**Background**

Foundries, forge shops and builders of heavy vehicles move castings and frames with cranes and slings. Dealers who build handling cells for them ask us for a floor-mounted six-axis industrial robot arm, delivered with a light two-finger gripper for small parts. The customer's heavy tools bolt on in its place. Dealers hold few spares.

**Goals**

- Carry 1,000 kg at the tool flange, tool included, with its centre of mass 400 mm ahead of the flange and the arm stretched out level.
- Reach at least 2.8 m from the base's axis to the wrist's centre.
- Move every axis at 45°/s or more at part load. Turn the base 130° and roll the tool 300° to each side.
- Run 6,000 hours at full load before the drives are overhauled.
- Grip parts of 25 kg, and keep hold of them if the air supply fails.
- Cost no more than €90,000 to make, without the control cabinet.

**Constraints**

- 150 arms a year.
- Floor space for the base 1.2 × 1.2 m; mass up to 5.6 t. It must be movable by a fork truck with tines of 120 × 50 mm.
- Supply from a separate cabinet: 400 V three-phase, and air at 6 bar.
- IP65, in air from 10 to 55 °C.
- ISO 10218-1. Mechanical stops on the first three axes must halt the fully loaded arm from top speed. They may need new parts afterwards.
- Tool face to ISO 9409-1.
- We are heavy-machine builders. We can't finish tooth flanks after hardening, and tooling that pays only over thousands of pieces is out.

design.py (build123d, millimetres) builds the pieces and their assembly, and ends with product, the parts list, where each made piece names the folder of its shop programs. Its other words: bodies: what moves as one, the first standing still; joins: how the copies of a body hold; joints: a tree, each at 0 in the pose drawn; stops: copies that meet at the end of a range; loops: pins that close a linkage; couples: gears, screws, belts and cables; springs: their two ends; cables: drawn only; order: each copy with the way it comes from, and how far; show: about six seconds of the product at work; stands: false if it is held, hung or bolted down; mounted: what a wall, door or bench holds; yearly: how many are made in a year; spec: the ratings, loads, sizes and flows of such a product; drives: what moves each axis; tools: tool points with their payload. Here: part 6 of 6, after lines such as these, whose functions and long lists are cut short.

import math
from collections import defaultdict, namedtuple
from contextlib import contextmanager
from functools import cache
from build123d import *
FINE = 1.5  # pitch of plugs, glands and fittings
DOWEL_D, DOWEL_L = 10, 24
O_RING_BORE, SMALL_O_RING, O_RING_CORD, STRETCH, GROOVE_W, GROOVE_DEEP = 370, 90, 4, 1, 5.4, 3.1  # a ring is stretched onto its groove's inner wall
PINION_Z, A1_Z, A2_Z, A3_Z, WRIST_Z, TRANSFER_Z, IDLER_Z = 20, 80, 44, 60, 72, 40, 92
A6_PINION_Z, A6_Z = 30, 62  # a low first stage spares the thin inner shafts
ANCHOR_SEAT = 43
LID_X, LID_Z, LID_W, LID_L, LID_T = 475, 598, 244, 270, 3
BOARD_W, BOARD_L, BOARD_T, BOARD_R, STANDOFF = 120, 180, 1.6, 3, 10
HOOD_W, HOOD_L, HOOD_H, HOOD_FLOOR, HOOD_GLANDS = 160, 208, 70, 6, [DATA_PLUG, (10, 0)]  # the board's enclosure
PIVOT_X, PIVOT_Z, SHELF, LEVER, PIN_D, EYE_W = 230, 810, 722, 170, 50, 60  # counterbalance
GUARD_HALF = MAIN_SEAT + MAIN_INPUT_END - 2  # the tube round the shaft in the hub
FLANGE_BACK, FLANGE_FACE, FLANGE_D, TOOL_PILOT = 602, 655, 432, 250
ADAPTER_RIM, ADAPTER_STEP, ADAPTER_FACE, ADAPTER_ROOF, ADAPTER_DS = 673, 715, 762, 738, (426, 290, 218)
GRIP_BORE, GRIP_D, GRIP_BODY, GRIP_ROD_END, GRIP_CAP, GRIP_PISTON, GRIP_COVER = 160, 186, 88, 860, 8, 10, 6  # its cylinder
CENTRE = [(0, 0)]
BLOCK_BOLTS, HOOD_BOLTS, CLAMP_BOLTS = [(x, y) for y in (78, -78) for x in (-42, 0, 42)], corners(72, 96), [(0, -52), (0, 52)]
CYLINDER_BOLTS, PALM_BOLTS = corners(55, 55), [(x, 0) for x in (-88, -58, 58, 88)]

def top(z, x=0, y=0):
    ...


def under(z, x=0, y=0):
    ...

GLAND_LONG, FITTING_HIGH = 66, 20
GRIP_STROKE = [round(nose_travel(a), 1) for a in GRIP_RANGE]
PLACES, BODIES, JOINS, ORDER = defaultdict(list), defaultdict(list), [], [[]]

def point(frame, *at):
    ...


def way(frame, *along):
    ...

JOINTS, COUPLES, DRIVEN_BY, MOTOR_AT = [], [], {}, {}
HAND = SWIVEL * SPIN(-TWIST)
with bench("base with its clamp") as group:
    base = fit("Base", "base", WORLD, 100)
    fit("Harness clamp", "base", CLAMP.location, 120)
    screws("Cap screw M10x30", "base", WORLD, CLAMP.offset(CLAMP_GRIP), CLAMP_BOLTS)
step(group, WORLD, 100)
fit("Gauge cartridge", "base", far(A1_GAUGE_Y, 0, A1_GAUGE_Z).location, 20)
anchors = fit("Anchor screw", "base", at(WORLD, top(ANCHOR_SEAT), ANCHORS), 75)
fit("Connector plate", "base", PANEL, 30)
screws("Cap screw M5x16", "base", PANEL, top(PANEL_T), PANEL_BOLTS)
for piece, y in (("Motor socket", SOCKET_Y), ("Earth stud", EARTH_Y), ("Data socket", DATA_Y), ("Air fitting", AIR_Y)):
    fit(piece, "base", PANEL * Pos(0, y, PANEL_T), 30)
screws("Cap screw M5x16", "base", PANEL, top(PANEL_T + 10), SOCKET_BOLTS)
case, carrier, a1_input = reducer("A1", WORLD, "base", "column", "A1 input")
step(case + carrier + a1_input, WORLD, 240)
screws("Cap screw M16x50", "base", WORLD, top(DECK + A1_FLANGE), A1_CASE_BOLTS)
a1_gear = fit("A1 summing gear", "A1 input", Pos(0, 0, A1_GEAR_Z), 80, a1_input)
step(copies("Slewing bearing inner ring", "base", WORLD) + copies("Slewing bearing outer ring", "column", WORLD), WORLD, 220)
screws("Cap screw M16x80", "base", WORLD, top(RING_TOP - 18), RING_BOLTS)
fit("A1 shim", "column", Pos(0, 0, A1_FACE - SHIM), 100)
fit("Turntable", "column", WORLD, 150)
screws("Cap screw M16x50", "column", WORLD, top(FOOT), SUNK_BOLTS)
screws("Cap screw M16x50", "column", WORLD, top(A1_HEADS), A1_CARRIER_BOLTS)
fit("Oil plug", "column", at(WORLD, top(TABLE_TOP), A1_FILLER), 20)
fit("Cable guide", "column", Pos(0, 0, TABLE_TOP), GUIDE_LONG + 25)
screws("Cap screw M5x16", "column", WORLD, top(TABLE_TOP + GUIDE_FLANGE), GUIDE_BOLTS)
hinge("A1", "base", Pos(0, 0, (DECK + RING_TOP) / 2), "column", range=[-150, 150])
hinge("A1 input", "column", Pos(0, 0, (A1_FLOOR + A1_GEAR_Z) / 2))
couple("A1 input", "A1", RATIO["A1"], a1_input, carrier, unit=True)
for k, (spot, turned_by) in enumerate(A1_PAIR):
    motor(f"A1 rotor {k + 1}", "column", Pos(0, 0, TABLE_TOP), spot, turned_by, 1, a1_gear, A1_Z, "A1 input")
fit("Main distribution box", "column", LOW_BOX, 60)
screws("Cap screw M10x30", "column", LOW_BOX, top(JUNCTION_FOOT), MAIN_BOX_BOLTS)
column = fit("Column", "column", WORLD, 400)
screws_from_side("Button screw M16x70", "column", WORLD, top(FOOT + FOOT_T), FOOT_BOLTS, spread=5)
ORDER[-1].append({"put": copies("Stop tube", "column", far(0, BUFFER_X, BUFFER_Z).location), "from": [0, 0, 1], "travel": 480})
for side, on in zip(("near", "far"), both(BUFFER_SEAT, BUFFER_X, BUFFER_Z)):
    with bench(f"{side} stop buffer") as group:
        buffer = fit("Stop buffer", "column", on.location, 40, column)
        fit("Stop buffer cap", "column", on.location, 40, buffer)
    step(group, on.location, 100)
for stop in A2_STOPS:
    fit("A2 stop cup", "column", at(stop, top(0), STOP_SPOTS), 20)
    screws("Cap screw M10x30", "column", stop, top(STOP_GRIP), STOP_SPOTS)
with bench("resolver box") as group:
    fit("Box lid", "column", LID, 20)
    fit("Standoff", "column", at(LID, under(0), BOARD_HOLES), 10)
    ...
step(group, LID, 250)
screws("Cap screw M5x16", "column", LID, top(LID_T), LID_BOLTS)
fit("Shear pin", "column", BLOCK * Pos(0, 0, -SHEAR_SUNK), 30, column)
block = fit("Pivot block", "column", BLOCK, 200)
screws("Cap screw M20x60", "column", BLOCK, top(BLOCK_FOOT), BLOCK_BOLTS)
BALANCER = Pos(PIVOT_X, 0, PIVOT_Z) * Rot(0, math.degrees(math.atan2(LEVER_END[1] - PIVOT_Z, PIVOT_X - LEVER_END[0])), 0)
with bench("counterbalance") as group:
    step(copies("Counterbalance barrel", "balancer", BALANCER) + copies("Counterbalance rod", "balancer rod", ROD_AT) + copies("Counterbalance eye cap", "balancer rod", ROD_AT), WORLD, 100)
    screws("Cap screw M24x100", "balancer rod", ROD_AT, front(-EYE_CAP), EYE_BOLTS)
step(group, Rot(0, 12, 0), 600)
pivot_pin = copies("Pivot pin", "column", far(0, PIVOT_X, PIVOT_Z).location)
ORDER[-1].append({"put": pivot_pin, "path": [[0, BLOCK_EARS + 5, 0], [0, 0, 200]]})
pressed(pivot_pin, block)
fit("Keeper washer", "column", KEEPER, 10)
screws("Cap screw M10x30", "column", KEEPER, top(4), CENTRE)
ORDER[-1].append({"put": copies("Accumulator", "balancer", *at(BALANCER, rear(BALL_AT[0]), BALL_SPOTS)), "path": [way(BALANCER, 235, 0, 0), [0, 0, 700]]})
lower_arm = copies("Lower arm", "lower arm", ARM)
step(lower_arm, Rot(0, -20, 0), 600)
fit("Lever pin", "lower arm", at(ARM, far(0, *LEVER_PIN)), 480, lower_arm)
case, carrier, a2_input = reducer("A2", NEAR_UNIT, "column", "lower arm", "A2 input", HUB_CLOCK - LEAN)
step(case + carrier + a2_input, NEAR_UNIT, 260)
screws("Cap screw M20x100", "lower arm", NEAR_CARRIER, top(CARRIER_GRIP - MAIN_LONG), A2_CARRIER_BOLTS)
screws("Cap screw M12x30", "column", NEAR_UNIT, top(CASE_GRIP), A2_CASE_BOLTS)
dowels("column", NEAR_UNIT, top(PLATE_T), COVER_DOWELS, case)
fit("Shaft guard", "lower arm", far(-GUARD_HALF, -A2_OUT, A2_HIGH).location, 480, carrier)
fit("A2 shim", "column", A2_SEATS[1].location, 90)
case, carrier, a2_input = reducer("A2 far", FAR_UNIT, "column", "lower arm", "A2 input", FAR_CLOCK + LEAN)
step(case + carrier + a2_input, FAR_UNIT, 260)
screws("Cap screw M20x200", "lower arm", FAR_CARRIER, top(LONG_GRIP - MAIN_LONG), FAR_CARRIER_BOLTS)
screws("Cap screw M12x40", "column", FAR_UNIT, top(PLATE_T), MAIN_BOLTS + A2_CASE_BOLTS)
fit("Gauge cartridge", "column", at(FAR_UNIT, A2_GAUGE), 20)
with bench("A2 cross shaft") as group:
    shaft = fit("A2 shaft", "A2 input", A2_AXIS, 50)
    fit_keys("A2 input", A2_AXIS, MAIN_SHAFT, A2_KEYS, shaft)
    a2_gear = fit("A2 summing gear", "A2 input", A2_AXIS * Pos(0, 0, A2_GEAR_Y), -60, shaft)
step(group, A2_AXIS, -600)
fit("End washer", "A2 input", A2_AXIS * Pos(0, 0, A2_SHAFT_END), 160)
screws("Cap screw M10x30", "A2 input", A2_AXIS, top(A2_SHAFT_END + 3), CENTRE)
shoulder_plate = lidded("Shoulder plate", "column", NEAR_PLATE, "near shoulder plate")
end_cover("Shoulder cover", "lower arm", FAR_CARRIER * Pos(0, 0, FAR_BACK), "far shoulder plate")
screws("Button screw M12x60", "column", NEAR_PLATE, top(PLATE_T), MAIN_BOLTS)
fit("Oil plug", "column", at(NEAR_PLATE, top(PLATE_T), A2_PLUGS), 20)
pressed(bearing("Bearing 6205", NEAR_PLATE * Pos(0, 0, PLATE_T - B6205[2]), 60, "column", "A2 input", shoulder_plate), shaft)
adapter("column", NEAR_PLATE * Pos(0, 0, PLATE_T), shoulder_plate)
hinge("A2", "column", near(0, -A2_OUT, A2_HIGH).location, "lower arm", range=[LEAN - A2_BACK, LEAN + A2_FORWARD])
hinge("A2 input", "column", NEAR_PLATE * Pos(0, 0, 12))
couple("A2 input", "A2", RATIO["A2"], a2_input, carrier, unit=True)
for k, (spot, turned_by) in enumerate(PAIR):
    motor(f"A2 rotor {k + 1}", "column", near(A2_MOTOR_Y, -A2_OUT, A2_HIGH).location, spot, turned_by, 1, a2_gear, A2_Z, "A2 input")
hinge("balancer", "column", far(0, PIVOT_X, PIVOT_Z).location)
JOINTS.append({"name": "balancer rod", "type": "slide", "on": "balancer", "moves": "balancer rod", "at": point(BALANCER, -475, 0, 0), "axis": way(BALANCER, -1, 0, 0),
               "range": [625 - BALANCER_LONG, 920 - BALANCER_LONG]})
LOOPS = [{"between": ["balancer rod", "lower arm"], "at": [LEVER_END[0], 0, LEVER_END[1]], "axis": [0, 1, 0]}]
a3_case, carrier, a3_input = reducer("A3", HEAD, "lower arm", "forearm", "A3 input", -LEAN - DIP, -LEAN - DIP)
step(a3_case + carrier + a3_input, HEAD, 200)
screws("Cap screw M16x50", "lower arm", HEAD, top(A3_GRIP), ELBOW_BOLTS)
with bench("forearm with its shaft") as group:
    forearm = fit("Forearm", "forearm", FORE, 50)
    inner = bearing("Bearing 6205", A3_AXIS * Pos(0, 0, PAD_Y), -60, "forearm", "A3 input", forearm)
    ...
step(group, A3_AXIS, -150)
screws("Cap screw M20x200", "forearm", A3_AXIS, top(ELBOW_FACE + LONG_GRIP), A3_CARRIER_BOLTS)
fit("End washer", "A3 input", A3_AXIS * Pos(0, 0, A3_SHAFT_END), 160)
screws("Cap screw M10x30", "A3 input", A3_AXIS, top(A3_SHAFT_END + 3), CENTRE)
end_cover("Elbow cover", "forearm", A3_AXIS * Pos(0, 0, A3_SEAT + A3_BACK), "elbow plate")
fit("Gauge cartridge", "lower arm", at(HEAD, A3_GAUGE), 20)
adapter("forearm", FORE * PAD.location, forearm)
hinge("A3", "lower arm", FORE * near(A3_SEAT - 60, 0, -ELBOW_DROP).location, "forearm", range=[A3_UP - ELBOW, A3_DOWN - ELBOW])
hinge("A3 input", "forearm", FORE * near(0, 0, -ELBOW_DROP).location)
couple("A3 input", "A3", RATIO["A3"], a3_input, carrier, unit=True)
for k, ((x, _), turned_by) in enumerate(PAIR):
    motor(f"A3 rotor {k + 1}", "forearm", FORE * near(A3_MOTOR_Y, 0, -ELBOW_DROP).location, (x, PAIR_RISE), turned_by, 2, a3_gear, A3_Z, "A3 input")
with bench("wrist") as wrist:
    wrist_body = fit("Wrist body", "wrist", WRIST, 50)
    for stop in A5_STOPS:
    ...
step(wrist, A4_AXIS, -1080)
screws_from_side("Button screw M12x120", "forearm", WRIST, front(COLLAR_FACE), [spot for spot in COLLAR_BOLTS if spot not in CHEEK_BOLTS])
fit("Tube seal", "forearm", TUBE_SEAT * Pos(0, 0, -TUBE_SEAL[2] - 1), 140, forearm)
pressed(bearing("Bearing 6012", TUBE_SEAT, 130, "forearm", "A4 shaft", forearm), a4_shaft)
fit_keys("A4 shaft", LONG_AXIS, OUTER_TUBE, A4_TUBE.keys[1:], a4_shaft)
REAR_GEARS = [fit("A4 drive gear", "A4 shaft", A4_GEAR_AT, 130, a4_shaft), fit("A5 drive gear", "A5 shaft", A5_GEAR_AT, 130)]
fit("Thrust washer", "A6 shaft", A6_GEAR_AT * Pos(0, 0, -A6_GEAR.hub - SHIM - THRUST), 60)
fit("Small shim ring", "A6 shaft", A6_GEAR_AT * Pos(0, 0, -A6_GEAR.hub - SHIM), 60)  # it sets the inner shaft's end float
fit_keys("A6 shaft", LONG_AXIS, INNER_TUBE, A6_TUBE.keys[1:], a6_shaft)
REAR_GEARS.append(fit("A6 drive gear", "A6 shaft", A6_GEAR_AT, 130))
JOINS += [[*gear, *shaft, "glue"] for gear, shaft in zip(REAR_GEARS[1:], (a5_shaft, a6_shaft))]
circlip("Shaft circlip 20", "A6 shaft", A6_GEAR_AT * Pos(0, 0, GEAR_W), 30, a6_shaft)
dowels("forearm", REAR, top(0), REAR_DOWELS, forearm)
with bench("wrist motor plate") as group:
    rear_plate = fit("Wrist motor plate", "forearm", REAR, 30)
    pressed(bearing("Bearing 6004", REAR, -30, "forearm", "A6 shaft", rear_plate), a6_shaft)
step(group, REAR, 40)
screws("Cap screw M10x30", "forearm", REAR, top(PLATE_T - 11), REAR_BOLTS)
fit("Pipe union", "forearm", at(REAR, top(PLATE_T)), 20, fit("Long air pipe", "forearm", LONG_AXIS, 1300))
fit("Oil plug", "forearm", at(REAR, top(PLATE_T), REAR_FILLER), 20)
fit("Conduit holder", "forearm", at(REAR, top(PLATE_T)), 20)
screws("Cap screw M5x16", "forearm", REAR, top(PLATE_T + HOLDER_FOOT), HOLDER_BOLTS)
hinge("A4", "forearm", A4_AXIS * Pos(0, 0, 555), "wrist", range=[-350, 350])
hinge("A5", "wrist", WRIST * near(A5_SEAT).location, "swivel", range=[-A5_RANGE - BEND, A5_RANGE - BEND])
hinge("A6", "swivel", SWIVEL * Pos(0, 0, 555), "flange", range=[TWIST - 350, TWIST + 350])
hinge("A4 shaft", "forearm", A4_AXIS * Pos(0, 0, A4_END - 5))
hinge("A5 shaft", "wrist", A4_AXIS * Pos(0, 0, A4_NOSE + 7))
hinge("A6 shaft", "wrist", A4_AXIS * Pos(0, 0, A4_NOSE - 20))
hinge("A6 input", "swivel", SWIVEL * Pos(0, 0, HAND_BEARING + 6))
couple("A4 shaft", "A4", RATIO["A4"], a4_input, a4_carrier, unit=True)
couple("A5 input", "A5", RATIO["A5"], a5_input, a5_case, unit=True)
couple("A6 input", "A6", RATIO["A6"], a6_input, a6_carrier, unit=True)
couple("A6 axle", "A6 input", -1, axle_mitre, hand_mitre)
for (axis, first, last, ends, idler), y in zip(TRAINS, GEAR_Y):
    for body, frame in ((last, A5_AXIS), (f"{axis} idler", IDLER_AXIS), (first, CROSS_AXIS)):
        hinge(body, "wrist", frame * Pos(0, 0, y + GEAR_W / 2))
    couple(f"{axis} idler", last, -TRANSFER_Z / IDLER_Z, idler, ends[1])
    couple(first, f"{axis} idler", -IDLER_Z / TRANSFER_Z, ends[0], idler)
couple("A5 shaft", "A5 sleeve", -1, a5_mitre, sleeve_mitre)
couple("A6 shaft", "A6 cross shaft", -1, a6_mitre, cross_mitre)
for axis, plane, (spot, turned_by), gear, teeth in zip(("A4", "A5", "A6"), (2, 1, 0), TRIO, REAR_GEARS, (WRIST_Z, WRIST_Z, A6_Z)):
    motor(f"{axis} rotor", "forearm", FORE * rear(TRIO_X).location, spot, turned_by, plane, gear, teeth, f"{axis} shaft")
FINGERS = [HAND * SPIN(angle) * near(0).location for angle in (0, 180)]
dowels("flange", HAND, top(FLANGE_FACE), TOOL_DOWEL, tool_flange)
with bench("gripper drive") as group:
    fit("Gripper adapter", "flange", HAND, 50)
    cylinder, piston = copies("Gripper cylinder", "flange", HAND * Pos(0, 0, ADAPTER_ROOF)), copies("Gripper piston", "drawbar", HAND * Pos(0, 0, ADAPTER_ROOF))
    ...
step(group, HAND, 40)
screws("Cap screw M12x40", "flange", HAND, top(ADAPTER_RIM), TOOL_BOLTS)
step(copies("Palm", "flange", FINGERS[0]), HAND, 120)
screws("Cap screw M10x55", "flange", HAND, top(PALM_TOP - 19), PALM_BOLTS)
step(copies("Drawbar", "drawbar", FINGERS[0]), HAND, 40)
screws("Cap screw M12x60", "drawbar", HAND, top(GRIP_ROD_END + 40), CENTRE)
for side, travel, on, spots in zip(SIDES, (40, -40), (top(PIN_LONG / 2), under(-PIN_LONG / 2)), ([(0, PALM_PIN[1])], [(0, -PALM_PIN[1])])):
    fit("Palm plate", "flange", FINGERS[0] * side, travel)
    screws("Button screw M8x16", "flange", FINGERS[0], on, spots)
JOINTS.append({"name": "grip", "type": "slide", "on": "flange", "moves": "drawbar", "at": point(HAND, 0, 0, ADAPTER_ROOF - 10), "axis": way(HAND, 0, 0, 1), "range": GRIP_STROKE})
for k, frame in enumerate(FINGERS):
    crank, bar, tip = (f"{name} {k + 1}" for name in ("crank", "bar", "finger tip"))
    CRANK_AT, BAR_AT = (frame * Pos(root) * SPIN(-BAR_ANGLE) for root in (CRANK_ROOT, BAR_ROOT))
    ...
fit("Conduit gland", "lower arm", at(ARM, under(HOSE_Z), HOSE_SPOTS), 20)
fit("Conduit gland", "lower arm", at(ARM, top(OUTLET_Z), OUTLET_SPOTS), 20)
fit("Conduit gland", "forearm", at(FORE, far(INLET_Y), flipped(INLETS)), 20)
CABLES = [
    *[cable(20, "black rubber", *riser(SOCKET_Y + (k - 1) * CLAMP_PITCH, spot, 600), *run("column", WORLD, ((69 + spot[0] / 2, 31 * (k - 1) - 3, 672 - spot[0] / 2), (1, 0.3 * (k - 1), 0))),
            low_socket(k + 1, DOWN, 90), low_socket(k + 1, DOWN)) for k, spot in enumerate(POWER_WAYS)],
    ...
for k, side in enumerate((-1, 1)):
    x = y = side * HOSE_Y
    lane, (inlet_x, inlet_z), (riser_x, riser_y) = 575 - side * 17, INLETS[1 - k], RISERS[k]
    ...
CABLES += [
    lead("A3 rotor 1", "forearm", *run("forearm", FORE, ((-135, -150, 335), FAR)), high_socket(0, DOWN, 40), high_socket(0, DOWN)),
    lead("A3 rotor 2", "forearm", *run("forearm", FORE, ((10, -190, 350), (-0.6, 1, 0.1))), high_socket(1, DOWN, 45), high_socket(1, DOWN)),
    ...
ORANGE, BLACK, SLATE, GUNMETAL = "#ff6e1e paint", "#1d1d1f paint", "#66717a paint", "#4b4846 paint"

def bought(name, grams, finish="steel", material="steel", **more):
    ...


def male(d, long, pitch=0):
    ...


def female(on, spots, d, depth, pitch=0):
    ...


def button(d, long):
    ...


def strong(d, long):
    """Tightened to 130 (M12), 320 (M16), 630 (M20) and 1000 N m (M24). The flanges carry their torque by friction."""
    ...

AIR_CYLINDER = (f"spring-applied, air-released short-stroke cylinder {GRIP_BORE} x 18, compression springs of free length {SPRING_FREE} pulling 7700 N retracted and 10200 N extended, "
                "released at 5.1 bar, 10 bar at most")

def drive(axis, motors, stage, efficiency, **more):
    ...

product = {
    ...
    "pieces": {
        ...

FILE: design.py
        "Earth stud": bought("earth stud M8 with nuts and toothed washers", 24, "brass", "brass", threads=male(8, FITTING_HIGH)),
        "Cable gland M20": bought("brass cable gland M20 x 1.5, cable 6 to 12 mm, IP68", 28, "chrome", "brass", threads=male(20, 6, FINE)),
        "Board enclosure": bought(f"die-cast enclosure {HOOD_W} x {HOOD_L} x {HOOD_H} with gasket and membrane vent, IP66", 1100, SLATE, "aluminium",
                                  threads=female(top(0), HOOD_BOLTS, 5, 16) + female(under(-HOOD_H), HOOD_GLANDS, 20, HOOD_FLOOR, FINE)),
        "Sealing grommet": bought("sealing grommet for a 44 mm bore and a 6 mm pipe", 25, "black rubber", "rubber FKM"),
        "Shaft guard": bought(f"wire-reinforced rubber hose 44 x 60.5, cut to {2 * GUARD_HALF}", 365, "black rubber", "rubber NBR"),
        "Clamp collar": bought("clamp shaft collar 60 x 82 x 19", 350, "blackened steel"),
        "Keeper washer": bought("shaft end washer 11 x 60 x 4", 85, "zinc steel"),
        "Shear pin": bought("hardened dowel pin 40 m6 x 45", 440),
        "Standoff": bought("hexagon standoff M3 x 10, male and female", 2, "brass", "brass", threads=male(3, LID_T) + female(top(STANDOFF), CENTRE, 3, 7)),
        "Gripper cylinder": bought(AIR_CYLINDER, 3450, "aluminium", "aluminium", threads=female(top(0), CYLINDER_BOLTS, 10, 20) + female(under(-GRIP_BODY), CENTRE, 12, GRIP_CAP - 1, FINE)),
        "Gripper piston": bought(AIR_CYLINDER, 2000, threads=female(top(GRIP_ROD_END - ADAPTER_ROOF), CENTRE, 12, 23)),
        "Outer gripper spring": bought(AIR_CYLINDER, 132, material="spring steel"),
        "Inner gripper spring": bought(AIR_CYLINDER, 73, material="spring steel"),
        "Breather": bought("breather vent M8 with membrane, IP67", 7, "stainless steel", "stainless steel", threads=male(8, 8)),
        "O-ring": {"bought": f"ORING {O_RING_BORE}x{O_RING_CORD}", "material": "rubber FKM"},
        "Small O-ring": {"bought": f"ORING {SMALL_O_RING}x{O_RING_CORD}", "material": "rubber FKM"},
        "Shaft seal": bought("radial shaft seal 370 x 410 x 18", 420, "black rubber", "rubber FKM"),
        "Tube seal": bought("radial shaft seal 60 x 80 x 8", 25, "black rubber", "rubber FKM"),
        "Thrust washer": bought("bronze thrust washer 20 x 36 x 2", 12, "brass", "phosphor bronze"),
        "Support washer": bought("hardened support washer DIN 988 20 x 28 x 2", 5),
        "Small shim ring": bought("shim rings DIN 988 20 x 28, stacked to about 1", 2.4),
        "Large shim ring": bought("shim rings DIN 988 40 x 50, stacked to about 3", 16),
        "Shaft circlip 20": bought("shaft circlip DIN 471 20 x 1.2", 1.3, "blackened steel", "spring steel", flexible=True),
        "Shaft circlip 40": bought("shaft circlip DIN 471 40 x 1.75", 6, "blackened steel", "spring steel", flexible=True),
        "Bore circlip 52": bought("bore circlip DIN 472 52 x 2", 8.8, "blackened steel", "spring steel", flexible=True),
        "Bore circlip 68": bought("bore circlip DIN 472 68 x 2.5", 18, "blackened steel", "spring steel", flexible=True),
        "End washer": bought("extra large washer ISO 7094 M10", 19),
        "Spacer sleeve": bought("spacer sleeve 40 x 48 x 100", 425),
        "Idler pin": bought("hardened and ground pin 30 h6 x 90", 500),
        "Idler spacer": bought("ground spacer ring 30 x 42 x 4", 21),
        "Dowel": {"bought": f"ISO2338 {DOWEL_D}x{DOWEL_L}"},
        "Diamond pin": bought(f"hardened and ground diamond locating pin {DOWEL_D} x {DOWEL_L}, shank u6", 12),
        "Long dowel": {"bought": "ISO2338 8x75"},
        "Small key": bought("parallel key DIN6885 A 6 x 6 x 22, tempered 42CrMo4", 6),
        "Low key": bought("low parallel key DIN6885-3 B 12 x 6 x 20, tempered 42CrMo4", 11),
        "Key": bought("parallel key DIN6885 A 8 x 7 x 18, tempered 42CrMo4", 7),
        "Long key": bought("parallel key DIN6885 A 8 x 7 x 45, tempered 42CrMo4", 19),
        "Cap screw M3x6, thread lock": {"bought": "ISO4762 M3x6"},
        "Cap screw M5x16, thread lock": {"bought": "ISO4762 M5x16"},
        "Cap screw M10x30, thread lock": {"bought": "ISO4762 M10x30", "finish": "zinc steel"},
        "Cap screw M10x40": {"bought": "ISO4762 M10x40"},
        "Cap screw M10x55": {"bought": "ISO4762 M10x55"},
        "Cap screw M12x30": strong(12, 30),
        "Cap screw M12x40": strong(12, 40),
        "Cap screw M12x60, thread lock": {"bought": "ISO4762 M12x60", "finish": "zinc steel"},
        "Cap screw M16x50": strong(16, 50),
        "Cap screw M16x80": strong(16, 80),
        "Cap screw M20x60": strong(20, 60),
        "Cap screw M20x100": strong(20, 100),
        "Cap screw M20x200": strong(20, 200),
        "Cap screw M24x100": strong(24, 100),
        "Button screw M8x16, thread lock": {"bought": "ISO7380 M8x16", "finish": "chrome"},
        "Button screw M12x60": button(12, 60),
        "Button screw M12x120": button(12, 120),
        "Button screw M16x70": button(16, 70),
        "Button screw M20x40": button(20, 40),
        "Anchor screw": bought("foundation anchor screw M20 with button head", 160, "chrome", threads=male(20, ANCHOR_SEAT)),
    },

    "bodies": dict(BODIES),
    "joins": JOINS,
    "joints": JOINTS,
    "couples": COUPLES,
    "loops": LOOPS,
    "springs": SPRINGS,
    "stops": [{"joint": "grip", "at": end, "between": piston + cylinder} for end in GRIP_STROKE],
    # The rated torques hold 1000 kg 400 mm off the flange with the links level, that of A2 with its counterbalance.
    # The top speeds are reached with the field weakened, at part load.
    "drives": [
        drive("A1", 2, A1_Z / PINION_Z, 0.88),
        drive("A2", 2, A2_Z / PINION_Z, 0.88),
        drive("A3", 2, A3_Z / PINION_Z, 0.88),
        drive("A4", 1, WRIST_Z / PINION_Z, 0.85),
        drive("A5", 1, WRIST_Z / PINION_Z, 0.8, **{"with": "A4"}),
        drive("A6", 1, A6_Z / A6_PINION_Z, 0.75, **{"with": "A5"}),
        {"joint": "grip", "by": cylinder + piston, "rated": 7700, "peak": 10200, "speed": 40},
    ],
    "tools": [{"on": "Tool flange-1", "at": point(HAND, 0, 0, FLANGE_FACE), "payload_kg": 1000}, {"on": "Jaw-1", "at": point(FINGERS[0], 34, 1390), "payload_kg": 25}],
    # Supply rails, all from the cabinet, which is left out with its stop button and two-channel stop circuit; these cut all drives and close the brakes.
    #   400 V three-phase, nine inverter channels, 20 A lasting and 40 A peak each, on ETFE cores of 4 mm2: motor socket, three harness cables, the two distribution boxes, one hybrid lead to each motor.
    #   24 V for the nine brakes, 2 A each, from the safety board: the same way.
    #   Earth: the earth stud and the motor socket's contact bond the base; each harness cable and motor lead has an earth core; the boxes bond column and forearm, the conduit glands the lower arm.
    #   24 V, 0.3 A for the resolver board, which has its own fuse and diode: data socket and data cable, which also carries its two RS-485 lines.
    #   Each motor's resolver and thermistor: its own lead to a distribution box, then the signal cable to the resolver board's nine inputs.
    #   6 bar air to open the gripper, from a valve and pressure switch in the cabinet: air fitting, harness, then standing pipes in the hollow wrist shafts, with a rotary joint on each axis.
    "cables": CABLES,
    "order": ORDER[0],
    "show": [
        {"move": {"A1": 35, "A2": 62, "A3": -45, "A5": 35, "A6": 34, "grip": GRIP_STROKE[1]}, "seconds": 1.5},
        {"move": {"A2": 78, "A3": -48, "A5": 24}, "seconds": 0.7},
        {"move": {"grip": GRIP_STROKE[0]}, "seconds": 0.45},
        {"move": {"A1": -45, "A2": 30, "A3": -65, "A4": 85, "A5": -70, "A6": -70}, "seconds": 1.9},
        {"move": {"grip": GRIP_STROKE[1]}, "seconds": 0.45},
        {"move": {"A1": 0, "A2": 0, "A3": 0, "A4": 0, "A5": 0, "A6": 0, "grip": 0}, "seconds": 1.6},
    ],
    "stands": False,
    "mounted": base + anchors,  # bolted to the floor, inside a fence
    "spec": {"grams": 4_790_000, "volts": 400, "ip": 65, "celsius": [10, 55],
             "loads": [{"on": "Tool flange-1", "newtons": 9810, "way": [0, 0, -1], "at": point(HAND, 0, 0, FLANGE_FACE)},
                       {"on": "Pivot pin-1", "newtons": 335_000, "way": way(BALANCER, -1, 0, 0), "at": [PIVOT_X, 0, PIVOT_Z]}]},  # the payload, and the counterbalance at 325 bar
}
